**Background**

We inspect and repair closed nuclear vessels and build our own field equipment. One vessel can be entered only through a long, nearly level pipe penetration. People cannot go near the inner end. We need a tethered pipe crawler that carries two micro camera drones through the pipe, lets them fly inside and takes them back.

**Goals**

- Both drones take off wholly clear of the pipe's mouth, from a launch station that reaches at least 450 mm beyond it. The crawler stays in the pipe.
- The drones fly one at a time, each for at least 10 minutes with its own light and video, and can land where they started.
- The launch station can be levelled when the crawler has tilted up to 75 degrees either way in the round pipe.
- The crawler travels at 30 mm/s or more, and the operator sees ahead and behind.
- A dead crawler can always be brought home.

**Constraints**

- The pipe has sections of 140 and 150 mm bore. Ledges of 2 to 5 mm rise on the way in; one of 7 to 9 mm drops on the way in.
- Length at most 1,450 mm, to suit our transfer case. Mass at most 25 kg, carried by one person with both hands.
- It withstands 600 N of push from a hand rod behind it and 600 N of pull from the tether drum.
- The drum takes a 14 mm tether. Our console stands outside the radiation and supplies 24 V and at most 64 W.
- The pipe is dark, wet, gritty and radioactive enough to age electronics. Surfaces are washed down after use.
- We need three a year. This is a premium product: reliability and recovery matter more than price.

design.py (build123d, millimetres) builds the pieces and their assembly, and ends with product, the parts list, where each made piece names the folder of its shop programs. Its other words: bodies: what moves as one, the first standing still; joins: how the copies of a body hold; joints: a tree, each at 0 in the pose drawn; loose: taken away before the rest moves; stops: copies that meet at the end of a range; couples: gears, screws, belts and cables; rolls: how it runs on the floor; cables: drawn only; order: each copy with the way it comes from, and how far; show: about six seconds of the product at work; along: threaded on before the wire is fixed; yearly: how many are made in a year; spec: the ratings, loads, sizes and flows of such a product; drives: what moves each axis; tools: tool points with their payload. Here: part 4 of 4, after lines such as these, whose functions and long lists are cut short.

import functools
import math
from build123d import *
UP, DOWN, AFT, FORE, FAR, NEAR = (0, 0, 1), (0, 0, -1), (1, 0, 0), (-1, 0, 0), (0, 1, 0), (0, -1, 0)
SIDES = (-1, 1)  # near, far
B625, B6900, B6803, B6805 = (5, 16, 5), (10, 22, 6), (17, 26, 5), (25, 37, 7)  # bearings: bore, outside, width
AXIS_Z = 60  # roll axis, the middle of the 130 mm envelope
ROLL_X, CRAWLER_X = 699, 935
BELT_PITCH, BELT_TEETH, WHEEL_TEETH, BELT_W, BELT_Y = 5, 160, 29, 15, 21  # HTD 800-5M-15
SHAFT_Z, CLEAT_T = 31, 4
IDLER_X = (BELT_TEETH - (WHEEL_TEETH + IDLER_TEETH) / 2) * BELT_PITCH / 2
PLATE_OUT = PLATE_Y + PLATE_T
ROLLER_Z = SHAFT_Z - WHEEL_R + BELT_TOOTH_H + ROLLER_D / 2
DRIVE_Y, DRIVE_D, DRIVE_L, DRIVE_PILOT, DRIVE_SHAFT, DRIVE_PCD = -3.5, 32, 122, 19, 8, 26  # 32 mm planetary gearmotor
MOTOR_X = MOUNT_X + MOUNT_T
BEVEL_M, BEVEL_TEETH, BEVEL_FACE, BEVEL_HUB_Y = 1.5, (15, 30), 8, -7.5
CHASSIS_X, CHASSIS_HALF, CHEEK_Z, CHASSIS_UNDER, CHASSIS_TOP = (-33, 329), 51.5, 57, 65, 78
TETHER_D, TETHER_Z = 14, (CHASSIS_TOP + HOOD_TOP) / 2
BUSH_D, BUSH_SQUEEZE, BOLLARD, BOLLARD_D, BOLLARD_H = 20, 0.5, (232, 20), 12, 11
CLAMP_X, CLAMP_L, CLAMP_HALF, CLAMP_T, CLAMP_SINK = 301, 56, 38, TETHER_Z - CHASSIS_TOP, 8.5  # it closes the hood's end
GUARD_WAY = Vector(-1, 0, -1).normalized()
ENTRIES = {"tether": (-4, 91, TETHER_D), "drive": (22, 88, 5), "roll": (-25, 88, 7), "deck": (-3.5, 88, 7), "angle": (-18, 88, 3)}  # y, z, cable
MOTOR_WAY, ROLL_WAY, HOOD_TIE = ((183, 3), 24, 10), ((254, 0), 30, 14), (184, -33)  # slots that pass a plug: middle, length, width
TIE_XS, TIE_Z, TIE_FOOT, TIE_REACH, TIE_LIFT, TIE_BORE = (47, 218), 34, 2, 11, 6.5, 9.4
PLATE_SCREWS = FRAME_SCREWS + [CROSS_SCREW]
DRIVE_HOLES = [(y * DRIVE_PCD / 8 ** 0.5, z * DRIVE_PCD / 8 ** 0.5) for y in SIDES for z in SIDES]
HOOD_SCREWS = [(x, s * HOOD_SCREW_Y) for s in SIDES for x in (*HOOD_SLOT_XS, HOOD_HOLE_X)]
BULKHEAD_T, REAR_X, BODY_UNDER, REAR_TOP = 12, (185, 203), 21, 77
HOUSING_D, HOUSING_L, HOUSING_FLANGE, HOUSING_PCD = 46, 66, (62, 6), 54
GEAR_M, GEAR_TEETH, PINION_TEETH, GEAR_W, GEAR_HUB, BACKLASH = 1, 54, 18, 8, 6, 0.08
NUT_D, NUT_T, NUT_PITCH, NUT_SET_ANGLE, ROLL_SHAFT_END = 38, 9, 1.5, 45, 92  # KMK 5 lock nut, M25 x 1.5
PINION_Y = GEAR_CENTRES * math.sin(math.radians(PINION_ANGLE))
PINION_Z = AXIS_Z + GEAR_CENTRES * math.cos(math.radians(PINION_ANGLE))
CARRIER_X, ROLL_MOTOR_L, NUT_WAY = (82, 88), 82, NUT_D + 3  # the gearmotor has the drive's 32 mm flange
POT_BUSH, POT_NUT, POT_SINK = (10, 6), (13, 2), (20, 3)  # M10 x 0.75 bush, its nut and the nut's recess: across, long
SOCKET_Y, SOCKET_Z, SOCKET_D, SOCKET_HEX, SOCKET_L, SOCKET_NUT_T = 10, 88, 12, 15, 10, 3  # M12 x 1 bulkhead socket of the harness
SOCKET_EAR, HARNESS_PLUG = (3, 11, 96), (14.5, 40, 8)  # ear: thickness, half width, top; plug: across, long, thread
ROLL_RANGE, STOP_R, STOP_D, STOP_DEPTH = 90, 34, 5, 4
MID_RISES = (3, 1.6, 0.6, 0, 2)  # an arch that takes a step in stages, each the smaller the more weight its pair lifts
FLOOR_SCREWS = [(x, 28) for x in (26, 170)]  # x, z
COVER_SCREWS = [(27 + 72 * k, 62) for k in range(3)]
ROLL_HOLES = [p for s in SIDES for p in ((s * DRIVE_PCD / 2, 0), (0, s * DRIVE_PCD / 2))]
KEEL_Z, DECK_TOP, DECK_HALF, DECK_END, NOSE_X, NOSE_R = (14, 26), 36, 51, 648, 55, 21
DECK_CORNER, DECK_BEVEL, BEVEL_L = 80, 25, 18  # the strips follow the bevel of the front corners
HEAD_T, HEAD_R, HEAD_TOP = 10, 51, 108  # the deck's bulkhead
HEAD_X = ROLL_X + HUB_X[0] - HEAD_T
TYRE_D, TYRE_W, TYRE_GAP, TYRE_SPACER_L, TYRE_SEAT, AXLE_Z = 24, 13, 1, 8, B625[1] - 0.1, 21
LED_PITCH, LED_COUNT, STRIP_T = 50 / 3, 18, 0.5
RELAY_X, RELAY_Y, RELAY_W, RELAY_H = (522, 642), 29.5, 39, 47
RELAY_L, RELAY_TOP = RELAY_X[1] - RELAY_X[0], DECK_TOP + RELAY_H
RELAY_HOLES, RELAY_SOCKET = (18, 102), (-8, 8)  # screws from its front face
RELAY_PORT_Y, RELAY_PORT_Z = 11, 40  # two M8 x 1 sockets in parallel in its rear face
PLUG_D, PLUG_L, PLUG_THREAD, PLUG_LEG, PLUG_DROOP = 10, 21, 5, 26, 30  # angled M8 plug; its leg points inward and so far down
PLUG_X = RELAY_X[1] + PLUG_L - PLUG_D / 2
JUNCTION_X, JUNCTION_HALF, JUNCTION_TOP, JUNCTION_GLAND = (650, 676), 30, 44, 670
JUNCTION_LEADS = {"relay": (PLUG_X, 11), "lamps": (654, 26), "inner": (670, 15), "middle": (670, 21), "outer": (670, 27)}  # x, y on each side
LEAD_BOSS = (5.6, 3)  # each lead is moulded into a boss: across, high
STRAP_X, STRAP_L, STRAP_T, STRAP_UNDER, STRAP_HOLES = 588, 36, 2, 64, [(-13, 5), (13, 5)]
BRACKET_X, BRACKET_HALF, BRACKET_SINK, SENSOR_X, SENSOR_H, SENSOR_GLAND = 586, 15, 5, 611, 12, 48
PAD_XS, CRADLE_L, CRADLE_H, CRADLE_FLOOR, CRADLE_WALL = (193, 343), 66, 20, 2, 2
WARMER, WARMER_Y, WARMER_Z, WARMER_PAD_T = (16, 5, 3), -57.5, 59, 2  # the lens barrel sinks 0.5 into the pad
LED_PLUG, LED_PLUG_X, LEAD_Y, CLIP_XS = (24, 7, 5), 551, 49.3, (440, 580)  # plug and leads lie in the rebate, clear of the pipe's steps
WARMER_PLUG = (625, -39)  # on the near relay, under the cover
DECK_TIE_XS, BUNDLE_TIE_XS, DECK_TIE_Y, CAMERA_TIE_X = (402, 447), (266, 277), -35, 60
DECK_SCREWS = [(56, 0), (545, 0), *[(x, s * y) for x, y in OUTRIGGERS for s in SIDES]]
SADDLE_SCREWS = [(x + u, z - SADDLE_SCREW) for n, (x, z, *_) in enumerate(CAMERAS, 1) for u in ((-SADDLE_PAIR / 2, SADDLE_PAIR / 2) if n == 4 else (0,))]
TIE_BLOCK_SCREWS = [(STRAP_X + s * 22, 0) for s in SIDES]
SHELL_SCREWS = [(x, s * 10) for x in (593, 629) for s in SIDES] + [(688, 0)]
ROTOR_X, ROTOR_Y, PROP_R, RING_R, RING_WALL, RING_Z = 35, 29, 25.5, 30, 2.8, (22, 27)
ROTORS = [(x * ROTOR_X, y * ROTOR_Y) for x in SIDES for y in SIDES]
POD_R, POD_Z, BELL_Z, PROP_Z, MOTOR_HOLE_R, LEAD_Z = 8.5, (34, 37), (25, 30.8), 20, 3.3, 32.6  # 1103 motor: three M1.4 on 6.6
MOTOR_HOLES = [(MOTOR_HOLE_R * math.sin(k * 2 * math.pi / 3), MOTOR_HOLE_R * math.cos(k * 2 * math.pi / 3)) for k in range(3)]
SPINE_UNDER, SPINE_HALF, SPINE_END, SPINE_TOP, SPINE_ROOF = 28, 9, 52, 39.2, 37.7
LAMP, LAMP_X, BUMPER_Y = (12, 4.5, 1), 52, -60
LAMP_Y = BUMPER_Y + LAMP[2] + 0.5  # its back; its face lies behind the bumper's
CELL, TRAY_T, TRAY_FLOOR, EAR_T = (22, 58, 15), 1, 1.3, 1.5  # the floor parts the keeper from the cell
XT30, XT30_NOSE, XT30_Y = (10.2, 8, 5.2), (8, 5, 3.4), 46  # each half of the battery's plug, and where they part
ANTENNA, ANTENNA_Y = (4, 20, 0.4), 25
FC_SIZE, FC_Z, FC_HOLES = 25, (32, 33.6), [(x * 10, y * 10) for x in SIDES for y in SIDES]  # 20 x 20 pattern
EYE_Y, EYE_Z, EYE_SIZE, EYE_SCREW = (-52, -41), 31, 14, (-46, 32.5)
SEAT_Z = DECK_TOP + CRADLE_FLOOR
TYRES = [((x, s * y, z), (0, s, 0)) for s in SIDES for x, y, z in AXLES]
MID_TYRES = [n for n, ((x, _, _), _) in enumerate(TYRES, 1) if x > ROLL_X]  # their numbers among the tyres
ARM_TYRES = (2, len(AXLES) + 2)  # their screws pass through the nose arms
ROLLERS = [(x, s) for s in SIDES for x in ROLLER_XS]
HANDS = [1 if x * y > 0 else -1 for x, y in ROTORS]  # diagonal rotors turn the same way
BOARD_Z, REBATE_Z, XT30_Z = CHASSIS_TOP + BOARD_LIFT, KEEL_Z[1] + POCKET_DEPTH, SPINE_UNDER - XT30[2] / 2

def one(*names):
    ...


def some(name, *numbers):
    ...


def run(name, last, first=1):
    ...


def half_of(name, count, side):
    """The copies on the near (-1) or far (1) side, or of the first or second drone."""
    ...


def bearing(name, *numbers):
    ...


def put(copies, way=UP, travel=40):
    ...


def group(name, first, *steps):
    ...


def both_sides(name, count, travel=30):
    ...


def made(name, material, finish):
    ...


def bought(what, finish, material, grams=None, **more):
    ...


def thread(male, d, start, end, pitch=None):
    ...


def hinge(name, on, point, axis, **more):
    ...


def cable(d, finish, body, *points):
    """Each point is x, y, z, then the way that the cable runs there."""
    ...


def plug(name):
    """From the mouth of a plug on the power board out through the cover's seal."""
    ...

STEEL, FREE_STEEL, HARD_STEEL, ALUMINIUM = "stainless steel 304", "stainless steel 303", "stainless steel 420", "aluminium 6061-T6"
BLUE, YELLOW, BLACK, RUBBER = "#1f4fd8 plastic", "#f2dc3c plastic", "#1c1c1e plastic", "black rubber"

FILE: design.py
# Stainless case and running gear, and a light deck: the weight stands between the middle tyres and the tracks, most of it on the tracks.
MADE = {
    (STEEL, "stainless steel"): ["Chassis", "Track frame", "Near side plate", "Far side plate", "Cross member", "Gear case", "Motor mount", "Sprocket flange",
                                 "Idler flange", "Rear guard", "Hood", "Rear bulkhead", "Front bulkhead", "Near roll wall", "Far roll wall", "Roll cover",
                                 "Relay cover", "Near nose arm", "Far nose arm"],
    (FREE_STEEL, "stainless steel"): ["Drive shaft", "Gear lid", "Idler axle", "Bearing spacer", "Idler sleeve", "Roller pin", "Sprocket", "Idler", "Roll shaft",
                                      "Roll sleeve", "Roll pinion", "Tyre spacer", "Bollard"],
    ("phosphor bronze", "bronze"): ["Roll gear"],
    (ALUMINIUM, "anodised aluminium"): ["Tether clamp", "Roll floor", "Tyre block", "Motor carrier", "Roll housing", "Handle plate", "Deck bulkhead", "Keel",
                                        "Gusset", "Strap block", "Cover bracket"],
    (ALUMINIUM, "black paint"): ["Push block"],
    ("aluminium 1050-H14", "anodised aluminium"): ["Left heat spreader", "Right heat spreader"],
    ("foam", RUBBER): ["Board gasket", "Front cable seal", "Rear cable seal"],  # closed-cell EPDM
    ("acetal (POM)", BLACK): ["Track roller", "Belt guide"],
    ("TPU", BLUE): ["Tyre"],
    ("PC", "clear"): ["Deck plate", "Front camera post", "Rear camera post"],
    ("PETG", "clear"): ["Cradle"],
    ("PA12", BLUE): ["Camera saddle", "Last camera saddle", "Camera cap", "Relay strap"],
    ("PA12", "#85878c plastic"): ["Cable duct", "Board cover"],
    ("PA12", BLACK): ["Drone frame", "Battery tray"],
    ("PA12", YELLOW): ["Left guard", "Right guard", "Tail tab"],
    ("FR4", "green"): ["Power board"],
}
STANDARD = {  # screws are A2 stainless
    "ISO4762 M3x10": ["Guide screw"], "ISO4762 M3x12": ["Board screw", "Post screw", "Relay screw"], "ISO4762 M3x20": ["Sensor screw"],
    "ISO4762 M3x25": ["Junction screw"], "ISO4762 M4x12": ["Bracket screw"], "ISO4762 M4x16": ["Wall screw", "Housing screw", "Hub screw", "Gusset screw"],
    "ISO4762 M4x40": ["Strap block screw"], "ISO4762 M5x16": ["Tyre block screw"], "ISO4762 M5x20": ["Cross member screw", "Keel screw"],
    "ISO4762 M5x25": ["Coupling screw"], "ISO4762 M5x30": ["Clamp screw"], "ISO4762 M6x16": ["Chassis screw"],
    "ISO4762 M6x20": ["Bollard screw"],
    "ISO7380 M3x6": ["Flange screw, thread lock"], "ISO7380 M3x10": ["Cradle screw", "Saddle screw"], "ISO7380 M3x12": ["Pinch screw"],
    "ISO7380 M3x8": ["Duct screw", "Board cover screw", "Hood screw, thread lock", "Tie screw", "Level screw", "Strap screw", "Relay cover screw, thread lock"],
    "ISO7380 M4x8": ["Shaft screw, thread lock", "Rear guard screw, thread lock", "Roll cover screw, thread lock"], "ISO7380 M4x12": ["Handle screw"],
    "ISO7380 M4x20": ["Gusset foot screw"], "ISO7380 M5x12": ["Axle screw, thread lock"],
    "ISO10642 M3x10": ["Drive motor screw, thread lock", "Lid screw, thread lock", "Roll motor screw"], "ISO10642 M3x16": ["Floor screw", "Carrier screw"],
    "ISO10642 M4x16": ["Roller screw, thread lock", "Side plate screw", "Mount screw, thread lock", "Nose arm screw"], "ISO4017 M4x25": ["Tension screw"],
    "ISO4026 M4x4": ["Pinion set screw, thread lock"], "ISO4026 M5x6": ["Lock nut set screw"],
    "ISO7045 M2x5": ["Drone camera screw"], "TAPPING 2x6": ["Flight board screw", "Tail screw"], "TAPPING 2x12": ["Lug screw"],
    "ISO2338 3x12": ["Carrier dowel"], "ISO2338 4x16": ["Frame dowel", "Floor dowel"], "ISO2338 4x20": ["Mount dowel"], "ISO2338 5x20": ["Stop pin"],
    "MAGNET 5x1": ["Seat magnet"], "CLINCH M4": ["Handle nut"],
}
BEARINGS = {"Tyre bearing": 625, "Track bearing": 6900, "Pinion bearing": 6803, "Roll bearing": 6805}  # stainless, with two rubber seals (2RS)
DRIVE_UNIT = "DC gear motor 32 mm, 24 V 20 W, 159:1, 2.9 N m, sealed IP65, with line-driver encoder and suppression capacitors"
ROLL_UNIT = "DC gear motor 32 mm, 24 V 6 W, 246:1, 4.5 N m, output in ball bearings for 200 N at 12 mm, sealed IP65, with suppression capacitors"
POTENTIOMETER, ROTOR_MOTOR = "three-turn potentiometer 10 k, 22 mm, sealed IP65", "brushless outrunner motor 1103, 6500 kV, 7.4 V 25 W"
HARNESS_SOCKET = "M12 bulkhead socket, eight poles, keyed, IP67, 2 A, with moulded lead"
LIGHT = "LED strip 5050, 12 V 4.3 W, 60 a metre, coated IP65, self-adhesive"
BOUGHT = {
    "Drive gearmotor": bought(DRIVE_UNIT, "steel", "steel", 470, threads=[thread(False, 3, (x, y, 0), (x, y, -6)) for x, y in DRIVE_HOLES]),
    "Drive gearmotor output": bought(DRIVE_UNIT, "steel", "steel", 12),
    "Roll gearmotor": bought(ROLL_UNIT, "steel", "steel", 310, threads=[thread(False, 3, (x, y, 0), (x, y, -6)) for x, y in ROLL_HOLES]),
    "Roll gearmotor output": bought(ROLL_UNIT, "steel", "steel", 7),
    "Potentiometer": bought(POTENTIOMETER, BLUE, "PA6", 20, threads=[thread(True, POT_BUSH[0], (0, 0, 0), (0, 0, POT_BUSH[1]), 0.75)]),
    "Potentiometer nut": bought("panel nut M10x0.75, 13 across flats", "steel", STEEL, threads=[thread(False, POT_BUSH[0], (0, 0, 0), (0, 0, POT_NUT[1]), 0.75)]),
    "Potentiometer shaft": bought(POTENTIOMETER, "steel", "steel", 7),
    "Bevel pinion": bought("bevel gear, module 1.5, 15 teeth, hardened, bored, keyed and hub ground to order", "steel", HARD_STEEL),
    "Bevel wheel": bought("bevel gear, module 1.5, 30 teeth, hardened, hub and keyway to order", "steel", HARD_STEEL),
    "Drive key": bought("parallel key DIN 6885 A 3x3x12", "steel", STEEL),
    "Bevel key": bought("parallel key DIN 6885 A 3x3x16", "steel", STEEL),
    "Motor key": bought("parallel key DIN 6885 A 2x2x10", "steel", STEEL),
    "Gear key": bought("parallel key DIN 6885 A 4x4x10", "steel", STEEL),
    "Lock nut": bought("lock nut KMK 5, M25x1.5, with locking insert and radial set screw", "steel", STEEL,
                       threads=[thread(False, 25, (0, 0, 0), (0, 0, NUT_T), NUT_PITCH),
                                thread(False, 5, *[tuple(Vector(r, 0, NUT_T / 2).rotate(Axis.Z, NUT_SET_ANGLE)) for r in (NUT_D / 2, B6805[0] / 2)])]),
    "Harness socket": bought(HARNESS_SOCKET, "nickel", "brass", 14, threads=[thread(True, SOCKET_D, (0, 0, 0), (0, 0, -SOCKET_L), 1),
                                                                             thread(False, SOCKET_D, (0, 0, SOCKET_L), (0, 0, SOCKET_L - HARNESS_PLUG[2] - 1), 1)]),
    "Harness socket nut": bought("panel nut M12x1, 15 across flats", "nickel", "brass", threads=[thread(False, SOCKET_D, (0, 0, 0), (0, 0, SOCKET_NUT_T), 1)]),
    "Harness plug": bought("M12 plug, eight poles, keyed, IP67, 2 A, moulded on", BLACK, "TPE", 15, threads=[thread(True, SOCKET_D, (0, 0, 0), (0, 0, -HARNESS_PLUG[2]), 1)]),
    "Sealing washer": bought("bonded sealing washer M6, 6.7x11x1, stainless with NBR lip", "stainless steel", STEEL),
    "Vent plug": bought("push-in vent plug with breathing membrane, for a 4 mm hole, IP67", BLACK, "TPE"),
    "Lip seal": bought("radial lip seal 28x37x4", RUBBER, "rubber NBR"),
    "Lid O-ring": bought("ORING 46x1.5", RUBBER, "rubber NBR"),
    "Saddle insert": {"bought": "INSERT M3x5"},
    "Track belt": bought("toothed track belt HTD 800-5M-15, 5 mm pitch, corded, with high-grip cleats ground to order", RUBBER, "rubber CR", 150),
    "Shaft washer": bought("heavy washer DIN 7349 M4", "stainless steel", STEEL),
    "Axle washer": bought("heavy washer DIN 7349 M5", "stainless steel", STEEL),
    "Tyre screw, thread lock": bought("ultra-low head socket screw M5x20", "stainless steel", STEEL, threads=[thread(True, 5, (0, 0, 0), (0, 0, -20))]),
    "Long tyre screw, thread lock": bought("ultra-low head socket screw M5x25", "stainless steel", STEEL, threads=[thread(True, 5, (0, 0, 0), (0, 0, -25))]),
    "Deck screw": bought("flanged button head screw ISO 7380-2 M4x20", "stainless steel", STEEL, threads=[thread(True, 4, (0, 0, 0), (0, 0, -20))]),
    "Deck sleeve": bought("spacer sleeve 4.3x6x10", "stainless steel", STEEL),
    "Tether bush": bought("flanged rubber cable bush 14x21x56", RUBBER, "rubber EPDM"),
    "Board spacer": bought("nylon spacer 3.2x6x5", "white plastic", "PA6"),
    "Tie mount": bought("screw-on cable tie mount", "white plastic", "PA6"),
    "Cable tie": bought("cable tie 3 mm", BLACK, "PA6"),
    "Camera tie": bought("cable tie 3 mm", BLACK, "PA6"),
    "Lead clip": bought("self-adhesive cable clip 3 mm", BLACK, "PA6"),
    "Handle": bought("fold-flat case handle, 148 mm centres, 400 N", "chrome", STEEL),
    "Spirit level": bought("screw-on spirit level 64x10x12", "#9cc96b plastic", "acrylic"),
    "LED strip": bought(LIGHT, BLACK, "PET", 5),
    "LED": bought("LED 5050 white 60 mA, of the strip", "#f4f2cf plastic", "PA6", 0.1),
    **{name: bought("two-pole wire-to-wire plug, keyed, sealed IP67, 3 A", "white plastic", "PA6", 1.5) for name in ("LED plug", "Warmer plug")},
    "Camera": bought("tube camera 14 mm, 12 V 0.6 W, IP68, with keyed M8 plug", "stainless steel", STEEL, 32),
    "Lens hood": bought("rubber lens hood 14 mm", RUBBER, "rubber EPDM"),
    "Lens warmer": bought("PTC lens warmer 12 V 1 W, self-limiting at 50 C", "aluminium", ALUMINIUM, 1),
    "Warmer pad": bought("soft thermal gap pad 16x5x2, 3 W/m K, self-adhesive", "#d9d9d4 rubber", "silicone"),
    "Junction box": bought("potted junction box IP67 with ten moulded leads and a trunk of eight loose cores in a braided sleeve", BLACK, "PA6", 45),
    "Deck plug": bought("angled M8 plug, eight poles, keyed, IP67, 1.5 A, moulded on", BLACK, "TPE", 6, threads=[thread(True, 8, (0, 0, 0), (0, 0, -PLUG_THREAD), 1)]),
    "Radio relay": bought("radio relay with two-channel video encoder and stub antennas, 12 V 4 W", BLACK, "ABS", 260,
                          threads=[*[thread(False, 3, (x, 0, 0), (x, 0, 8)) for x in RELAY_HOLES],
                                   *[thread(False, 8, *[(RELAY_L - x, s * RELAY_PORT_Y, RELAY_PORT_Z) for x in (0, PLUG_THREAD + 1)], 1) for s in SIDES]]),
    "Relay plug": bought("service socket cap", BLUE, "TPE"),
    "Tilt sensor": bought("tilt sensor, +-90 degrees, 4 to 20 mA, IP67, 12 V 0.2 W", BLACK, ALUMINIUM, 25),
    "Shielded splice": bought("in-line plug, three poles, wrapped in shielding foil", "chrome", "PET", 12),
    "Drone battery": bought("lithium polymer battery 7.4 V 0.65 Ah, with protection and thermistor", "#3a3a3e plastic", "PET", 35),
    "Drone lamp": bought("LED module 190 lm, 7.4 V 1.2 W", "#f4f2cf plastic", ALUMINIUM, 0.2),
    "Tray keeper": bought("magnet keeper disc 8x0.5", "stainless steel", "stainless steel 430"),
    "Battery socket": bought("keyed two-pole socket XT30, 15 A", YELLOW, "PA6", 0.75),
    "Battery plug": bought("keyed two-pole plug XT30, 15 A", YELLOW, "PA6", 0.75),
    "Drone antenna": bought("self-adhesive film antenna with coaxial lead", BLACK, "PET", 0.2),
    "Flight board": bought("flight controller 20x20 with four motor drivers, receiver and video transmitter", "#202020 plastic", "FR4", 5),
    "Drone camera": bought("camera 2.7K, 14 mm, 5 V 1 W", BLACK, "ABS", 4,
                           threads=[thread(False, 2, (s * EYE_SIZE / 2, *EYE_SCREW), (s * (EYE_SIZE / 2 - 4), *EYE_SCREW)) for s in SIDES]),
    "Rotor motor stator": bought(ROTOR_MOTOR, "blackened steel", "steel", 2.6,
                                 threads=[thread(False, 1.4, (x, y, POD_Z[0]), (x, y, POD_Z[0] - 2.8)) for x, y in MOTOR_HOLES]),
    "Rotor motor bell": bought(ROTOR_MOTOR, "blackened steel", "steel", 1.6),
    "Rotor motor screw, thread lock": bought("pan head screw M1.4x5", "stainless steel", STEEL, threads=[thread(True, 1.4, (0, 0, 0), (0, 0, -5))]),
    "CCW propeller": bought("propeller 51x45, three blades, CCW", "clear", "PC", 0.5),
    "CW propeller": bought("propeller 51x45, three blades, CW", "clear", "PC", 0.5),
}

PROPELLERS = [f"{'CCW' if hand > 0 else 'CW'} propeller-{(2 * HANDS)[:k + 1].count(hand)}" for k, hand in enumerate(2 * HANDS)]
DECK_TYRES = [n for n in range(1, len(TYRES) + 1) if n not in MID_TYRES]
SADDLES = run("Camera saddle", 3) + one("Last camera saddle")
TYRE_SCREWS = [f"Long tyre screw, thread lock-{ARM_TYRES.index(n) + 1}" if n in ARM_TYRES else f"Tyre screw, thread lock-{n - sum(n > k for k in ARM_TYRES)}"
               for n in range(1, len(TYRES) + 1)]
DRONE_COUNTS = {"Drone frame": 2, "Left guard": 2, "Right guard": 2, "Battery tray": 2, "Lug screw": 8, "Drone battery": 2, "Battery socket": 2, "Battery plug": 2,
                "Drone antenna": 4, "Left heat spreader": 2, "Right heat spreader": 2, "Drone lamp": 4, "Tray keeper": 2, "Tail tab": 2, "Tail screw": 2, "Flight board": 2,
                "Flight board screw": 8, "Drone camera": 2, "Drone camera screw": 4, "Rotor motor stator": 8, "Rotor motor screw, thread lock": 24}
DECK_COUNTS = {"Roll shaft": 1, "Roll bearing inner": 2, "Roll sleeve": 1, "Gear key": 1, "Roll gear": 1, "Lock nut": 1, "Lock nut set screw": 1,
               "Deck bulkhead": 1, "Hub screw": 6, "Stop pin": 1, "Keel": 1, "Keel screw": 2, "Gusset": 2, "Gusset screw": 4, "Gusset foot screw": 2, "Near nose arm": 1, "Far nose arm": 1,
               "Nose arm screw": 2, "Deck plate": 1, "Deck sleeve": len(DECK_SCREWS + TIE_BLOCK_SCREWS), "Deck screw": len(DECK_SCREWS),
               "LED strip": 2, "LED": 2 * LED_COUNT, "LED plug": 2, "Lead clip": 4, "Front camera post": 2, "Rear camera post": 2, "Post screw": 8,
               "Camera saddle": 3, "Last camera saddle": 1, "Saddle screw": 2 * len(SADDLE_SCREWS), "Saddle insert": 8,
               "Camera": 4, "Lens hood": 3, "Camera tie": 1, "Camera cap": 4, "Pinch screw": 8,
               "Cradle": 2, "Cradle screw": 8, "Seat magnet": 2, "Lens warmer": 2, "Warmer pad": 2, "Warmer plug": 1, "Radio relay": 2, "Relay screw": 4, "Relay plug": 3,
               "Junction box": 1, "Junction screw": 2, "Deck plug": 2, "Strap block": 1,
               "Strap block screw": 2, "Relay strap": 2, "Strap screw": 4, "Cover bracket": 1, "Bracket screw": 2, "Tilt sensor": 1, "Sensor screw": 2,
               "Shielded splice": 1, "Relay cover": 1, "Relay cover screw, thread lock": len(SHELL_SCREWS)}


def tyre_steps(numbers):
    steps = []
    for n in numbers:
        way = TYRES[n - 1][1]
        steps += [put(f"Tyre spacer-{n}", way, 20), group(f"tyre {n}", f"Tyre-{n}", put(bearing("Tyre bearing", n), way, 15)),
                  put(f"@tyre {n}", way, 25), put(TYRE_SCREWS[n - 1], way, 35)]
    return steps


def track_steps(s):
    """Idler, belt and sprocket go on as one, and the sprocket is screwed fast."""
    name, n, out, inward = "Near" if s < 0 else "Far", (s + 3) // 2, (0, s, 0), (0, -s, 0)
    return [group(f"{name} track", f"Idler-{n}", put(bearing("Track bearing", 2 * n + 1), inward, 15), put(f"Idler sleeve-{n}", out, 25),
                  put(bearing("Track bearing", 2 * n + 2), out, 15), put(f"Track belt-{n}", inward), put(f"Sprocket-{n}", out),
                  put(f"Idler flange-{n}", inward, 10), put(half_of("Flange screw, thread lock", 6, s), inward, 15)),
            put(f"@{name} track", out), put(f"Shaft washer-{n}", out, 15), put(f"Shaft screw, thread lock-{n}", out, 20)]


def side_steps(s):
    """A side plate with its rollers and tensioner."""
    name, n, out, inward = "Near" if s < 0 else "Far", (s + 3) // 2, (0, s, 0), (0, -s, 0)
    return [group(f"{name} side", f"{name} side plate-1", put(half_of("Track roller", 8, s), inward), put(half_of("Roller pin", 8, s), inward),
                  put(half_of("Roller screw, thread lock", 8, s), out, 25), {"put": [f"Tension screw-{n}"], "path": [[-25, 0, 0], [0, 20 * s, 0]]}),
            put(f"Bearing spacer-{n + 2}", out, 15), put(f"@{name} side", out)]


def drone_steps(s):
    own, n = lambda name: half_of(name, DRONE_COUNTS[name], s), (s + 3) // 2
    screws = own("Drone camera screw")
    return [group(f"drone {n}", own("Drone frame"), put(own("Drone antenna"), DOWN, 20), put(own("Flight board"), DOWN, 20), put(own("Flight board screw"), DOWN, 20),
                  put(own("Drone camera"), DOWN, 20), put(screws[0], FORE, 10), put(screws[1], AFT, 10),
                  put(own("Rotor motor stator") + half_of("Rotor motor bell", 8, s), DOWN, 20), put(own("Rotor motor screw, thread lock"), UP, 10),
                  put(PROPELLERS[4 * n - 4:4 * n], DOWN, 30), put(own("Left guard") + own("Right guard"), DOWN, 20),
                  put(own("Left heat spreader") + own("Right heat spreader"), DOWN, 15),
                  put(own("Battery tray"), DOWN, 30), put(own("Tray keeper"), DOWN, 10), put(own("Lug screw"), DOWN, 30), put(own("Battery socket"), DOWN, 20),
                  put(own("Drone battery"), FAR, 70), put(own("Battery plug"), FAR, 15), put(own("Drone lamp"), NEAR, 10), put(own("Tail tab"), UP, 10), put(own("Tail screw"), UP, 15)),
            put(f"@drone {n}", UP, 70)]


def over_relay(y, lane, s):
    """Aft over the relays' top at y, and down behind their plugs to its lane on the junction box."""
    top, (x, end) = RELAY_TOP + STRAP_T + 4, JUNCTION_LEADS[lane]
    return [(545, y, top, AFT), (605, y, top, AFT), (x - 16, s * end, top + 1, AFT), (x, s * end, top - 15, DOWN), junction(lane, s)]


def junction(lead, s):
    """The top of a boss on the junction box, as its lead arrives there."""
    x, y = JUNCTION_LEADS[lead]
    return x, s * y, JUNCTION_TOP + LEAD_BOSS[1], DOWN


def plug_leg(s):
    """The end of a relay's angled plug, as its lead leaves there."""
    way = Vector(0, -s, 0).rotate(Axis.X, s * PLUG_DROOP)
    return *(Vector(PLUG_X, s * (RELAY_Y + RELAY_PORT_Y), DECK_TOP + RELAY_PORT_Z) + way * PLUG_LEG), tuple(way)


def along_deck(y, z, start):
    """Along the near edge of the deck, through all its ties: y and z within the bundle."""
    y, z = DECK_TIE_Y - TIE_REACH + y, DECK_TOP + TIE_LIFT + z
    return [(x, y, z, AFT) for x in (start, BUNDLE_TIE_XS[1], DECK_TIE_XS[1] + 2)]


def spiral_wrap(*points, pitch=16):
    """Round the tether, along a curve through these points of it."""
    line, r = Edge.make_spline([Vector(p[:3]) for p in points], [Vector(p[3]) for p in points]), TETHER_D / 2 - 1
    steps = int(4 * line.length / pitch)
    return [(*(line @ (k / steps) + Vector(0, r * math.cos(a), r * math.sin(a))), (pitch / math.tau, -r * math.sin(a), r * math.cos(a)))
            for k in range(steps + 1) for a in [k * math.pi / 2]]


def anchor_eye(d):
    """Out of the tether ahead of its clamp, round the bollard and back."""
    x, y, z, r = CRAWLER_X + BOLLARD[0], BOLLARD[1], CHASSIS_TOP + 3, (BOLLARD_D + d) / 2 + 0.1
    tether = CRAWLER_X + CLAMP_X - CLAMP_L / 2 - 5, TETHER_D / 2 - 1
    return [(*tether, TETHER_Z - 3, (-1, 0.3, -0.3)), (x, y - r, z, FORE), (x - r, y, z, FAR), (x, y + r, z, AFT), (*tether, TETHER_Z, (1, -0.6, 0.3))]


def phase_lead(pad, x, y, k):
    """One of three, from the flight board's edge through the canopy and along an arm to its motor."""
    way = Vector(x, y).normalized()
    side = Vector(-way.Y, way.X) * (1.6 * k)
    edge = (math.copysign(FC_SIZE / 2, x) - side.X) / way.X
    return [(pad + p.X, p.Y, SEAT_Z + LEAD_Z, (x, y, 0)) for p in (side + way * edge, side + way * (math.hypot(x, y) - 6.3))]


def lamp_lead(pad, s, shift):
    """From the flight board through the spine and along the top of a front guard ring to its lamp."""
    r, z = RING_R - RING_WALL / 2 + shift, SEAT_Z + RING_Z[1] + 0.35
    ring = [(pad + s * (ROTOR_X + r * math.cos(a)), r * math.sin(a) - ROTOR_Y, z, (-s * math.sin(a), math.cos(a), 0)) for a in map(math.radians, (200, 235, 275))]
    spine = [(pad + s * (2.9 - shift), y, SEAT_Z + z, NEAR) for y, z in ((-FC_SIZE / 2, FC_Z[0] + 0.5), (-ROTOR_Y - 2, SPINE_UNDER))]
    return [*spine, *ring, (pad + s * (LAMP_X - 7 * shift), LAMP_Y - 0.6, z - 0.6, (0.3 * s, 0, -1))]


LED_PAIR, POWER_PAIR = [(0.85, "#d9a0b0 plastic"), (-0.85, "#b9b4c0 plastic")], [(-2.5, "#c0281e plastic"), (2.5, RUBBER)]
CAMERA_CORES = [(-1.2, "#c0281e plastic"), (0, "#e6d040 plastic"), (1.2, RUBBER)]  # 5 V, video, ground
BATTERY_LEADS = [[(CELL[1] / 2, 14.5, FAR), (40, 19.4, FAR), (XT30_Y + 9, 19.4, FAR), (XT30_Y + 13, 22.4, UP), (XT30_Y + XT30[1], XT30_Z, NEAR)],
                 [(XT30_Y - XT30[1], XT30_Z, NEAR), (24, 31, (0, -1, 0.3)), (FC_SIZE / 2, sum(FC_Z) / 2, NEAR)]]
SIDE_CABLE, LEAD_Z_DECK = (-PLATE_OUT - TIE_LIFT, TIE_Z + TIE_REACH), REBATE_Z - 0.85
TETHER_TAIL = [(CRAWLER_X + CLAMP_X + 35, 0, TETHER_Z, AFT), (1335, -14, 82, (1, -0.01, -0.06)), (1460, -15, 75, (1, -0.01, -0.06))]
WARMER_ENDS = [(x + WARMER[0] / 2, WARMER_Y, WARMER_Z + WARMER[2] / 2) for x in PAD_XS]
WARMER_PLUG_ENDS = [(WARMER_PLUG[0] + s * LED_PLUG[0] / 2, WARMER_PLUG[1], RELAY_TOP + LED_PLUG[2] / 2, AFT) for s in SIDES]
# Supply: 24 V, 1.2 A from the console through the tether to plug J1 of the power board; 3 A fuse F1, series diode D1, suppressor D2.
# 12 V, 0.9 A from converter U1, through J4, the bulkhead socket, the deck harness and the junction box: two relays, four cameras and the tilt sensor.
# 12 V, 0.9 A from converter U3, the same way on cores of their own: the LED strips behind the resettable fuse F2, the lens warmers behind F3.
# 5 V, 0.1 A from converter U2: the drive motor's encoder on J2, whose two channels return through J1 as differential pairs.
# The roll potentiometer (J5) has three tether cores of its own, so the console reads a ratio that no supply current shifts.
# The tilt sensor returns 4 to 20 mA on its own core; the relays share the data pair, and the junction box leads two videos to each.
# The drive motor (J2) and the roll motor (J3) have tether pairs of their own to the console's drivers, which stand outside the radiation.
# The drive's driver limits it to 0.9 A, the 6 N m peak at the sprockets, and the resettable fuse F4 backs that up.
# The roll's driver limits it to 0.27 A, the 4 N m peak at the joint and a third of its gearhead's rating; F5 backs that up.
# The console ends the roll at 88 degrees by the potentiometer, short of the stop pin.
# The console's stop button cuts both pairs and leaves cameras, lights and radio on.
# Each drone: 7.4 V, 3 A in a hover and 12 A peak, from its battery through the plug at its tail to the flight board, which feeds four rotor motors,
# camera and lamps, takes the camera's video, and has an antenna each for receiver and transmitter. It dims the lamps to a quarter while the rotors stand.
# A lead of several cores is one cable up to its plug, where the cores fan out
CABLES = [
    cable(TETHER_D, "#241c2a rubber", "crawler", *plug("tether"), (CRAWLER_X + CLAMP_X - 60, 0, TETHER_Z, AFT), *TETHER_TAIL),
    cable(4, "#2e2238 plastic", "crawler", *spiral_wrap(*TETHER_TAIL)),  # the tether's spiral wrap
    cable(2.5, "#d8c060 plastic", "crawler", *anchor_eye(2.5)),  # the tether's aramid core
    cable(ENTRIES["drive"][2], RUBBER, "crawler", *plug("drive"), (CRAWLER_X + MOTOR_WAY[0][0], 9, CHASSIS_TOP - 2, (0.1, -0.5, -1)),
          (CRAWLER_X + MOTOR_WAY[0][0] + 1, 2, 46, (0, -0.2, -1)), (CRAWLER_X + MOTOR_X + DRIVE_L, DRIVE_Y, SHAFT_Z, FORE)),
    cable(ENTRIES["roll"][2], "#a9abb0 plastic", "crawler", *plug("roll"), (CRAWLER_X + HOOD_TIE[0], HOOD_TIE[1] + TIE_REACH, CHASSIS_TOP + TIE_LIFT, AFT),
          (CRAWLER_X + 215, -14, 83, (1, 0.3, -0.05)), (CRAWLER_X + 241, -3, 81.5, (1, 0.3, -0.25)), (CRAWLER_X + 258, 1, 68, (0.8, 0.1, -1)),
          (CRAWLER_X + 270, 0, 48, (0.5, -0.25, -1)), (CRAWLER_X + 277, -20, 29.5, (0.1, -1, -0.2)), (CRAWLER_X + 276, -38, 29.5, (-0.3, -1, 0.1)),
          (CRAWLER_X + 255, -54, 37, (-1, -0.15, 0.3)), *[(CRAWLER_X + x, *SIDE_CABLE, FORE) for x in TIE_XS[::-1]], (ROLL_X + 196, SIDE_CABLE[0] + 1, 45, FORE),
          (ROLL_X + 160, -44, 46, (-1, 0.7, 0)), (ROLL_X + 140, -PINION_Y, PINION_Z - DRIVE_D / 2 + 0.5, UP)),

    cable(ENTRIES["angle"][2], RUBBER, "crawler", *plug("angle"), (ROLL_X + 196, -16, 84, (-1, 0.2, -0.1)), (ROLL_X + 175, -4, 78, (-1, 1, -0.5)),
          (ROLL_X + 155, 18, 74, (-1, 0.8, 0)), (ROLL_X + CARRIER_X[1] + 20, PINION_Y, PINION_Z, FORE)),
    cable(ENTRIES["deck"][2], RUBBER, "crawler", *plug("deck"), (ROLL_X + REAR_X[0] + SOCKET_L, SOCKET_Y, SOCKET_Z, FORE)),  # the socket's lead, which stands still
    cable(ENTRIES["deck"][2], RUBBER, "crawler", (ROLL_X + REAR_X[0] - SOCKET_L - HARNESS_PLUG[1], SOCKET_Y, SOCKET_Z, FORE),  # the harness twists between its two mouldings
          (ROLL_X + ROLL_SHAFT_END, 1, AXIS_Z + 3, (-1, -0.1, -0.35)), (ROLL_X + HOUSING_L, 0, AXIS_Z, FORE),
          (HEAD_X + 8, 0, AXIS_Z, FORE, "deck"), (JUNCTION_GLAND, 0, AXIS_Z, FORE, "deck")),
    *[cable(4, RUBBER, "deck", plug_leg(s), junction("relay", s)) for s in SIDES],
    cable(4, RUBBER, "deck", (40, 0, 87, FORE), (20, -12, 80, (0, -1, -0.6)), (38, -24, 72, AFT), (90, -25, 79, AFT), (113, -33, 62, (0.3, -0.4, -1)),
          *along_deck(-2.1, -1.2, 140), (500, -44, 76, (1, 0.1, 0.7)), *over_relay(-33, "middle", -1)),
    cable(4, RUBBER, "deck", (81, 0, 64, AFT), (93, 0, 64, AFT), (114, -18, 53, (0.6, -1, -0.5)), *along_deck(2.1, -1.2, 150), (490, -30, 76, (1, 0.3, 1)),
          (522, -28, 88, AFT), *over_relay(-28, "inner", -1)[1:]),
    cable(4, RUBBER, "deck", (446, 0, 113, FORE), (428, -11, 100, (0, -1, -1.5)), (441, -25, 72, (0.3, -0.3, -1)), (446, -33, 52, (0.6, -0.4, -1)),
          (462, -36, 48, (1, 0.1, 0.5)), (492, -24, 80, (1, 0.2, 1)), (524, -21, 89, AFT), (605, -19, 89, AFT), *over_relay(-19, "inner", 1)[2:]),
    cable(4, RUBBER, "deck", (495, 0, 85, AFT), (520, 8, 88, (1, 0.6, 0)), (560, 30, 88, AFT), *over_relay(33, "outer", 1)[1:]),
    cable(3.5, "white plastic", "deck", (*WARMER_ENDS[0], (1, 0, -0.6)), (PAD_XS[0] + 24, -53, 50, (1, 0.3, -0.5)), *along_deck(0, 2.3, 250),
          (500, -48, 72, (1, 0, 0.8)), (545, -39, 89, AFT), (603, -39, 87.5, AFT), WARMER_PLUG_ENDS[0]),
    cable(3.5, "white plastic", "deck", WARMER_PLUG_ENDS[1], (660, -30, 86, (1, 0.5, -0.3)), *over_relay(-39, "outer", -1)[3:]),
    cable(2, "#d8564a plastic", "deck", (PAD_XS[1] - WARMER[0] / 2, *WARMER_ENDS[1][1:], (-1, 0, -0.6)), (PAD_XS[1] - 26, -52, 49, (-1, 0.3, -0.3)),
          *[(x, -47.8, 45.3, FORE) for x in BUNDLE_TIE_XS[::-1]], (PAD_XS[0] + 24, -55, 52, (-1, -0.3, 0.5)), (*WARMER_ENDS[0], (-1, 0, 0.6))),
    cable(4, RUBBER, "deck", (SENSOR_X - SENSOR_GLAND, 0, HEAD_TOP - SENSOR_H / 2, FORE), (553, -11, 102, NEAR), (564, -24, 98, (1, -0.2, -0.3)),
          (615, -24, 96, AFT), (645, 0, 101, (0.6, 1, 0)), (661, 19, 94, (1, 0.4, -0.7)), *over_relay(-24, "middle", 1)[3:]),
    *[cable(1.6, colour, "deck", (DECK_CORNER + LED_PITCH * (LED_COUNT - 1), s * (DECK_HALF + 1.2), 30 + k, AFT),
            *[(x, s * (LEAD_Y + k), LEAD_Z_DECK, AFT) for x in (395, CLIP_XS[0] + 5)], (LED_PLUG_X - LED_PLUG[0] / 2, s * (LEAD_Y - 1 + k), REBATE_Z - 2.5, AFT))
      for s in SIDES for k, colour in LED_PAIR],
    *[cable(1.6, colour, "deck", (LED_PLUG_X + LED_PLUG[0] / 2, s * (LEAD_Y - 1 + k), REBATE_Z - 2.5, AFT),
            *[(x, s * (LEAD_Y + k), LEAD_Z_DECK, AFT) for x in (CLIP_XS[1] - 4, DECK_END)], (657, s * (46 + k), 44, UP), (653 + k, s * 35, 56, (0, -s, 0)),
            junction("lamps", s)) for s in SIDES for k, colour in LED_PAIR],
    *[cable(1.4, RUBBER, f"drone {n}", *phase_lead(pad, x, y, k)) for n, pad in enumerate(PAD_XS, 1) for x, y in ROTORS for k in (-1, 0, 1)],
    *[cable(1.6, colour, f"drone {n}", *[(pad + x, y, SEAT_Z + z, way) for y, z, way in lead])
      for n, pad in enumerate(PAD_XS, 1) for x, colour in POWER_PAIR for lead in BATTERY_LEADS],
    *[cable(1, colour, f"drone {n}", (pad + x, EYE_Y[1], SEAT_Z + 35, FAR), (pad + x, -FC_SIZE / 2, SEAT_Z + FC_Z[1] - 0.5, FAR))
      for n, pad in enumerate(PAD_XS, 1) for x, colour in CAMERA_CORES],
    *[cable(0.8, RUBBER, f"drone {n}", (pad, s * 8, SEAT_Z + FC_Z[1], (0, s, 1)), (pad, s * (ANTENNA_Y - ANTENNA[1] / 2 + 2), SEAT_Z + SPINE_ROOF - 0.8, (0, s, 0)))
      for n, pad in enumerate(PAD_XS, 1) for s in SIDES],
    *[cable(0.6, "#e6d040 plastic", f"drone {n}", *lamp_lead(pad, s, shift)) for n, pad in enumerate(PAD_XS, 1) for s in SIDES for shift in (-0.4, 0.4)],
]

ORDER = [
    {"put": ["Track frame-1"]}, *both_sides("Frame dowel", 4), put("Cross member-1", DOWN), put(run("Cross member screw", 2), DOWN),
    group("drive shaft", "Drive shaft-1", put("Bevel key-1", AFT, 10), put("Bevel wheel-1", FAR, 60)),
    group("gear lid", "Gear lid-1", put(bearing("Track bearing", 2), NEAR, 15), put("Lid O-ring-1", NEAR, 10)),
    group("pinion", "Bevel pinion-1", put(bearing("Pinion bearing", 1), AFT, 20)),
    group("gearbox", "Gear case-1", put(bearing("Track bearing", 1), FAR), put("@drive shaft", FAR, 60), put("@gear lid", FAR),
          put(run("Lid screw, thread lock", 3), FAR, 15), put("@pinion", AFT),
          *[put(f"Bearing spacer-{n}", (0, s, 0), 25) for n, s in enumerate(SIDES, 1)], put(run("Drive key", 2), AFT, 10), *both_sides("Sprocket flange", 2)),
    put("@gearbox", FORE, 60), *track_steps(1), put("Idler axle-1", NEAR, 70), *track_steps(-1), *side_steps(1), *side_steps(-1),
    *both_sides("Side plate screw", 2 * len(PLATE_SCREWS)), *both_sides("Axle washer", 2), *both_sides("Axle screw, thread lock", 2),
    group("roll case", "Rear bulkhead-1", put(one("Near roll wall", "Far roll wall"), FORE, 20), put(run("Wall screw", 8, 5), AFT, 30)),
    put("Chassis-1"), put("@roll case", FORE, 20), put(run("Coupling screw", 6), FORE, 35), put(run("Sealing washer", 2)), put(run("Chassis screw", 5)),
    group("drive", "Motor mount-1", put(run("Mount dowel", 2), AFT, 25), put(one("Drive gearmotor", "Drive gearmotor output"), AFT),
          put(run("Drive motor screw, thread lock", 4), FORE, 20), put("Motor key-1", DOWN, 10)),
    {"put": ["@drive"], "path": [[16, 0, 0], [0, 0, -70]]},  # up between the belts and into the pinion; for service it comes out the same way
    put(run("Mount screw, thread lock", 2), AFT, 25), {"put": ["Belt guide-1"], "path": [[6.5, 0, 0], [0, 0, -20]]}, put(run("Guide screw", 2), DOWN, 15),
    group("push", "Push block-1", put("Rear guard-1", list(-GUARD_WAY), 40), put(run("Rear guard screw, thread lock", 2), list(-GUARD_WAY), 15)),
    put("@push", AFT, 100), put(some("Chassis screw", 6, 7)),

    group("spindle", "Roll housing-1", put(bearing("Roll bearing", 1), FORE, 20), put("Lip seal-1", FORE, 15),
          put("Front bulkhead-1", FORE, 25), put(run("Housing screw", 4), AFT, 70), put("Roll shaft-1", FORE, 100), put("Roll sleeve-1", AFT, 80),
          put(bearing("Roll bearing", 2), AFT), put("Gear key-1", FAR, 10), put("Roll gear-1", AFT, 30), put("Lock nut-1", AFT, 15),
          put("Lock nut set screw-1", list(Vector(FAR).rotate(Axis.X, NUT_SET_ANGLE)), 10)),
    group("roll drive", "Motor carrier-1", put(run("Carrier dowel", 2), DOWN, 15),
          put(one("Roll gearmotor", "Roll gearmotor output", "Potentiometer", "Potentiometer shaft"), AFT),
          put(run("Roll motor screw", 4), FORE, 30), put("Potentiometer nut-1", FORE, 25), put(run("Roll pinion", 2), FORE, 25),
          put(run("Pinion set screw, thread lock", 2), [0, math.sin(math.pi / PINION_TEETH), math.cos(math.pi / PINION_TEETH)], 10)),
    group("middle tyres", "Tyre block-1", *tyre_steps(MID_TYRES)),
    group("roll floor", "Roll floor-1", put(run("Floor dowel", 2), FORE, 15), put("@roll drive"), put(run("Carrier screw", 4), DOWN, 20),
          put("@middle tyres", DOWN), put(run("Tyre block screw", 2), DOWN)),
    put("@roll floor", FORE, 190), *both_sides("Floor screw", 2 * len(FLOOR_SCREWS)),
    {"put": ["@spindle"], "path": [[-17, 0, 0], [0, 0, 3], [-83, 0, 0]]},  # over the floor, down into the gear's trough, and onto the dowels
    put(run("Wall screw", 4), FORE, 30), put("Spirit level-1"), put(run("Level screw", 2)),

    group("deck plate", "Deck plate-1", put(run("Front camera post", 2) + run("Rear camera post", 2)), put(run("Post screw", 8), DOWN, 25),
          *both_sides("LED strip", 2, 15), *both_sides("LED", 2 * LED_COUNT, 10), put(run("LED plug", 2) + run("Lead clip", 4), DOWN, 10)),
    group("deck", "Keel-1", put("Near nose arm-1", NEAR), put("Far nose arm-1", FAR), *both_sides("Nose arm screw", 2), *tyre_steps(DECK_TYRES), put(run("Gusset", 2)),
          put(run("Gusset foot screw", 2), DOWN), put("Deck bulkhead-1", AFT, 20), put("Stop pin-1", AFT, 25),
          put(run("Keel screw", 2) + run("Gusset screw", 4), AFT, 30), put("@deck plate"), put(run("Deck sleeve", DECK_COUNTS["Deck sleeve"]), UP, 70),
          put(run("Deck screw", len(DECK_SCREWS)), UP, 70)),
    put("@deck", FORE, 20), put(run("Hub screw", 6), FORE, 25), put("Junction box-1", UP, 90), put(run("Junction screw", 2), UP, 90),
    put("Harness socket-1", UP, 20), put("Harness socket nut-1", AFT, 12), put("Harness plug-1", FORE, 12),
    put(run("Radio relay", 2), UP, 80), put(run("Relay screw", 4), DOWN, 25), put("Relay plug-1", FORE, 15), put(some("Relay plug", 2, 3), AFT, 7),
    {"put": run("Deck plug", 2), "path": [[PLUG_THREAD + 0.5, 0, 0], [0, 0, 40]]}, put("Warmer plug-1", UP, 15),
    put("Strap block-1", UP, 80), put(run("Strap block screw", 2), UP, 80), put(run("Relay strap", 2)), put(run("Strap screw", 4)),
    *[step for n in range(1, 5) for step in (
        group(f"saddle {n}", SADDLES[n - 1], put(some("Saddle insert", 2 * n - 1, 2 * n), UP, 10)), put(f"@saddle {n}", UP, 60))],
    *both_sides("Saddle screw", 2 * len(SADDLE_SCREWS), 15),
    put(some("Camera", 1), FORE, 70), put(some("Camera", 3), FORE, 70), put(some("Camera cap", 1, 3), UP, 60), put(some("Pinch screw", 1, 2, 5, 6), UP, 60),
    put(some("Camera", 2, 4)), put(some("Camera cap", 2, 4)), put(some("Pinch screw", 3, 4, 7, 8)),
    put(some("Lens hood", 1, 3), FORE, 10), put("Lens hood-2", AFT, 10),
    *[step for n in (1, 2) for step in (group(f"cradle {n}", f"Cradle-{n}", put(f"Seat magnet-{n}", DOWN, 10)), put(f"@cradle {n}"))],
    put("Spirit level-2"), put(some("Level screw", 3, 4)), put(run("Cradle screw", 8)), put(run("Lens warmer", 2)), put(run("Warmer pad", 2)),
    put(some("Tie mount", 1, 2), NEAR, 20), put(some("Tie screw", 1, 2), NEAR, 20), put(some("Tie mount", 3, 4, 5)), put(some("Tie screw", 3, 4, 5)),
    {"put": run("Cable tie", 5), "in_place": "threaded"}, {"put": some("Cable tie", 6, 7) + one("Camera tie"), "in_place": "tied"},
    group("bracket", "Cover bracket-1", put("Tilt sensor-1", DOWN, 20), put(run("Sensor screw", 2), DOWN, 30), put("Shielded splice-1", FORE, 15)),
    put("@bracket"), put(run("Bracket screw", 2)), put("Relay cover-1", UP, 100), put(run("Relay cover screw, thread lock", len(SHELL_SCREWS))),

    put("Board gasket-1"), put(run("Board spacer", 4)), put("Power board-1"), put(run("Board screw", 4)),
    group("board cover", "Board cover-1", put(one("Front cable seal", "Rear cable seal"), DOWN), put("Vent plug-1", UP, 10)),
    put("@board cover"), put(run("Board cover screw", 4)),
    put("Tether clamp-1"), put("Tether bush-1"), put("Tether clamp-2"), put(run("Clamp screw", 4)), put("Bollard-1"), put("Bollard screw-1"),
    put("Cable duct-1"), put(run("Duct screw", 2)), put("Hood-1"), put(run("Hood screw, thread lock", len(HOOD_SCREWS))),
    group("lid", "Handle plate-1", put(run("Handle nut", 2), DOWN, 10), put("Roll cover-1", UP, 60), put("Handle-1", UP, 15), put(run("Handle screw", 2), UP, 20)),
    put("@lid", UP, 70), *both_sides("Roll cover screw, thread lock", 2 * len(COVER_SCREWS)),
    *drone_steps(-1), *drone_steps(1),
]


def spin(drone, turns):
    return {f"rotor {4 * drone - 3 + k}": hand * 360 * turns for k, hand in enumerate(HANDS)}


product = {
    "name": "Tracked pipe crawler robot for micro-drone insertion",
    "yearly": 3,
    "pieces": {**{key: value for (material, finish), names in MADE.items() for name in names for key, value in made(name, material, finish).items()},
               **{name: {"bought": what, "finish": "stainless steel"} for what, names in STANDARD.items() for name in names},
               **{f"{name} {ring}": bought(f"BEARING {size}", "stainless steel", HARD_STEEL) for name, size in BEARINGS.items() for ring in ("inner", "outer")}, **BOUGHT},
    "bodies": {
        "crawler": one("Chassis"),  # with the roll unit's case
        "crawl": [*one("Drive shaft", "Bevel wheel", "Bevel key"), *run("Drive key", 2), *run("Sprocket", 2), *run("Sprocket flange", 2),
                  *run("Track bearing inner", 2), *run("Bearing spacer", 2),
                  *run("Shaft washer", 2), *run("Shaft screw, thread lock", 2)],
        "drive motor": one("Drive gearmotor output", "Motor key", "Bevel pinion", "Pinion bearing inner"),
        **{f"idler {n}": [f"Idler-{n}", f"Idler flange-{n}", *half_of("Flange screw, thread lock", 6, s), *some("Track bearing outer", 2 * n + 1, 2 * n + 2)]
           for n, s in enumerate(SIDES, 1)},
        **{f"roller {n}": [f"Track roller-{n}"] for n in range(1, 9)},
        "deck": [*[copy for name, count in DECK_COUNTS.items() for copy in run(name, count)], *[TYRE_SCREWS[n - 1] for n in DECK_TYRES],
                 *some("Tyre spacer", *DECK_TYRES), *some("Tyre bearing inner", *DECK_TYRES),
                 *[copy for name in ("Tie mount", "Cable tie", "Tie screw") for copy in some(name, 3, 4)], *some("Cable tie", 6, 7),
                 "Spirit level-2", *some("Level screw", 3, 4)],
        "roll motor": one("Roll gearmotor output", "Roll pinion", "Pinion set screw, thread lock"),
        "roll sensor": ["Potentiometer shaft-1", "Roll pinion-2", "Pinion set screw, thread lock-2"],
        **{f"tyre {n}": [f"Tyre-{n}", f"Tyre bearing outer-{n}"] for n in range(1, len(TYRES) + 1)},
        **{f"drone {n}": [copy for name, count in DRONE_COUNTS.items() for copy in half_of(name, count, s)] for n, s in enumerate(SIDES, 1)},
        **{f"rotor {n}": [f"Rotor motor bell-{n}", propeller] for n, propeller in enumerate(PROPELLERS, 1)},
    },
    "joins": [
        *[[f"Track bearing outer-{n}", seat, "press"] for n, seat in enumerate(one("Gear case", "Gear lid") + some("Idler", 1, 1, 2, 2), 1)],
        ["Pinion bearing inner-1", "Bevel pinion-1", "press"], ["Pinion bearing outer-1", "Gear case-1", "glue"],  # in retaining compound
        *[[copy, seat, "press"] for name, seat in (("Mount dowel", "Motor mount-1"), ("Floor dowel", "Roll floor-1"), ("Carrier dowel", "Motor carrier-1"))
          for copy in run(name, 2)],
        ["Board gasket-1", "Chassis-1", "glue"],  # self-adhesive
        *[[copy, "Board cover-1", "glue"] for copy in one("Front cable seal", "Rear cable seal")], ["Vent plug-1", "Board cover-1", "press"],
        *[[copy, "Roll housing-1", "press"] for copy in run("Roll bearing outer", 2) + one("Lip seal")],
        *[[f"Tyre bearing outer-{n}", f"Tyre-{n}", "press"] for n in range(1, len(TYRES) + 1)],
        *[[copy, "Track frame-1", "press"] for copy in run("Frame dowel", 4)], ["Stop pin-1", "Deck bulkhead-1", "press"],
        *[[copy, "Handle plate-1", "press"] for copy in run("Handle nut", 2)],  # clinched: the plate flows into the nut's groove
        *[[f"Cable tie-{n}", f"Tie mount-{n}", "linked"] for n in range(1, 6)], ["Camera tie-1", "Camera-2", "tie"],
        *[[copy, "Deck plate-1", "glue"] for copy in run("LED strip", 2)],
        *[[copy, "Deck plate-1", "glue"] for copy in run("LED plug", 2) + run("Lead clip", 4)],
        *[[copy, f"LED strip-{n}", "solder"] for n, s in enumerate(SIDES, 1) for copy in half_of("LED", 2 * LED_COUNT, s)],
        *[[f"Saddle insert-{n}", SADDLES[(n - 1) // 2], "press"] for n in range(1, 9)],  # knurled and melted in
        *[[f"Lens hood-{n}", f"Camera-{n}", "press"] for n in range(1, 4)],
        *[[f"Lens warmer-{n}", f"Cradle-{n}", "glue"] for n in (1, 2)], *[[f"Warmer pad-{n}", f"Lens warmer-{n}", "glue"] for n in (1, 2)],
        *[[f"Relay plug-{n}", f"Radio relay-{k}", "press"] for n, k in enumerate((1, 1, 2), 1)], ["Warmer plug-1", "Radio relay-1", "glue"],
        *[[f"Seat magnet-{n}", f"Cradle-{n}", "glue"] for n in (1, 2)], *[[f"Tray keeper-{n}", f"Battery tray-{n}", "glue"] for n in (1, 2)],
        ["Shielded splice-1", "Tilt sensor-1", "glue"],  # adhesive foil wound round the leads and the gland
        *[[f"Drone battery-{n}", f"Battery tray-{n}", "snap"] for n in (1, 2)], *[[f"Battery plug-{n}", f"Battery socket-{n}", "press"] for n in (1, 2)],
        *[[copy, f"Drone frame-{n}", "glue"] for n, s in enumerate(SIDES, 1) for copy in [f"Battery socket-{n}", *half_of("Drone antenna", 4, s)]],
        *[[f"{side} heat spreader-{n}", other, "glue"] for n in (1, 2) for k, side in enumerate(("Left", "Right"))
          for other in (f"{side} guard-{n}", f"Drone lamp-{2 * n - 1 + k}")],  # with heat-conducting epoxy
        *[[propeller, f"Rotor motor bell-{n}", "press"] for n, propeller in enumerate(PROPELLERS, 1)],
    ],
    "joints": [
        hinge("crawl", "crawler", (CRAWLER_X, 0, SHAFT_Z), FAR),
        hinge("drive motor", "crawler", (CRAWLER_X + MOTOR_X, DRIVE_Y, SHAFT_Z), AFT),
        *[hinge(f"idler {n}", "crawler", (CRAWLER_X + IDLER_X, s * (BELT_Y + BELT_W / 2), SHAFT_Z), FAR) for n, s in enumerate(SIDES, 1)],
        *[hinge(f"roller {n}", "crawler", (CRAWLER_X + x, s * (BELT_Y + BELT_W / 2), ROLLER_Z), FAR) for n, (x, s) in enumerate(ROLLERS, 1)],
        hinge("roll correction", "crawler", (ROLL_X, 0, AXIS_Z), AFT, moves="deck", range=[-ROLL_RANGE, ROLL_RANGE]),
        *[hinge(name, "crawler", (ROLL_X + CARRIER_X[1], s * PINION_Y, PINION_Z), AFT) for name, s in zip(("roll motor", "roll sensor"), SIDES)],
        *[hinge(f"tyre {n}", "crawler" if n in MID_TYRES else "deck", (x, y + way[1] * (TYRE_SPACER_L + B625[2] / 2), z), FAR)
          for n, ((x, y, z), way) in enumerate(TYRES, 1)],
        *[{"name": f"launch {n}", "type": "slide", "on": "deck", "moves": f"drone {n}", "at": (x, 0, SEAT_Z), "axis": UP, "range": [0, 160], "loose": True}
          for n, x in enumerate(PAD_XS, 1)],
        *[hinge(f"rotor {4 * d + k + 1}", f"drone {d + 1}", (pad + x, y, SEAT_Z + BELL_Z[1]), UP) for d, pad in enumerate(PAD_XS) for k, (x, y) in enumerate(ROTORS)],
    ],
    "stops": [{"joint": "roll correction", "at": s * ROLL_RANGE, "between": one("Stop pin", "Front bulkhead")} for s in SIDES],
    "couples": [
        {"follows": "drive motor", "drive": "crawl", "ratio": -BEVEL_TEETH[1] / BEVEL_TEETH[0], "between": one("Bevel pinion", "Bevel wheel")},
        *[{"follows": f"idler {n}", "drive": "crawl", "between": [f"Idler-{n}", f"Sprocket-{n}"], "belt": f"Track belt-{n}"} for n in (1, 2)],
        *[{"follows": f"roller {n}", "drive": "crawl", "between": [f"Track roller-{n}", f"Sprocket-{k}"], "belt": f"Track belt-{k}"}
          for n, (_, s) in enumerate(ROLLERS, 1) for k in [(s + 3) // 2]],
        *[{"follows": name, "drive": "roll correction", "ratio": -GEAR_TEETH / PINION_TEETH, "between": [f"Roll pinion-{n}", "Roll gear-1"]}
          for n, name in enumerate(("roll motor", "roll sensor"), 1)],
    ],
    "rolls": {"along": FORE, "wheels": [["crawl", "Sprocket-1"], *[[f"tyre {n}", f"Tyre-{n}"] for n in MID_TYRES[MID_RISES.index(0)::len(MID_RISES)]]], "driven_by": "crawl"},
    "drives": [
        {"joint": "crawl", "by": one("Drive gearmotor", "Drive gearmotor output"), "rated": 4, "peak": 6, "speed": 100},
        {"joint": "roll correction", "by": one("Roll gearmotor", "Roll gearmotor output"), "rated": 2.5, "peak": 4, "speed": 10},
        *[{"joint": f"rotor {n}", "by": [f"Rotor motor stator-{n}", f"Rotor motor bell-{n}"], "rated": 0.004, "peak": 0.008, "speed": 180000} for n in range(1, 9)],
    ],
    "tools": [{"on": f"Cradle-{n}", "at": (x, 0, SEAT_Z), "payload_kg": 0.102} for n, x in enumerate(PAD_XS, 1)],
    "cables": CABLES,
    "order": ORDER,
    "show": [
        {"light": True, "seconds": 0.3}, {"move": {"crawl": -540}, "seconds": 1.8},
        {"move": {"roll correction": 18}, "seconds": 0.7}, {"move": {"roll correction": -12}, "seconds": 0.8}, {"move": {"roll correction": 0}, "seconds": 0.5},
        {"move": {"launch 1": 150, **spin(1, 6)}, "seconds": 1.2}, {"move": {"launch 1": 0, **spin(1, 12)}, "seconds": 1},
        {"move": {"launch 2": 150, **spin(2, 6)}, "seconds": 1.2},
    ],
    "spec": {"size": [1300, None, None], "grams": 20000, "volts": 24, "watts": 64,
             "loads": [{"on": "Push block-1", "newtons": 600, "way": FORE},  # estimates: the hand rod pushes, the drum pulls it home
                       {"on": "Bollard-1", "newtons": 600, "way": AFT}, {"on": "Tether clamp-1", "newtons": 600, "way": AFT}]},
}
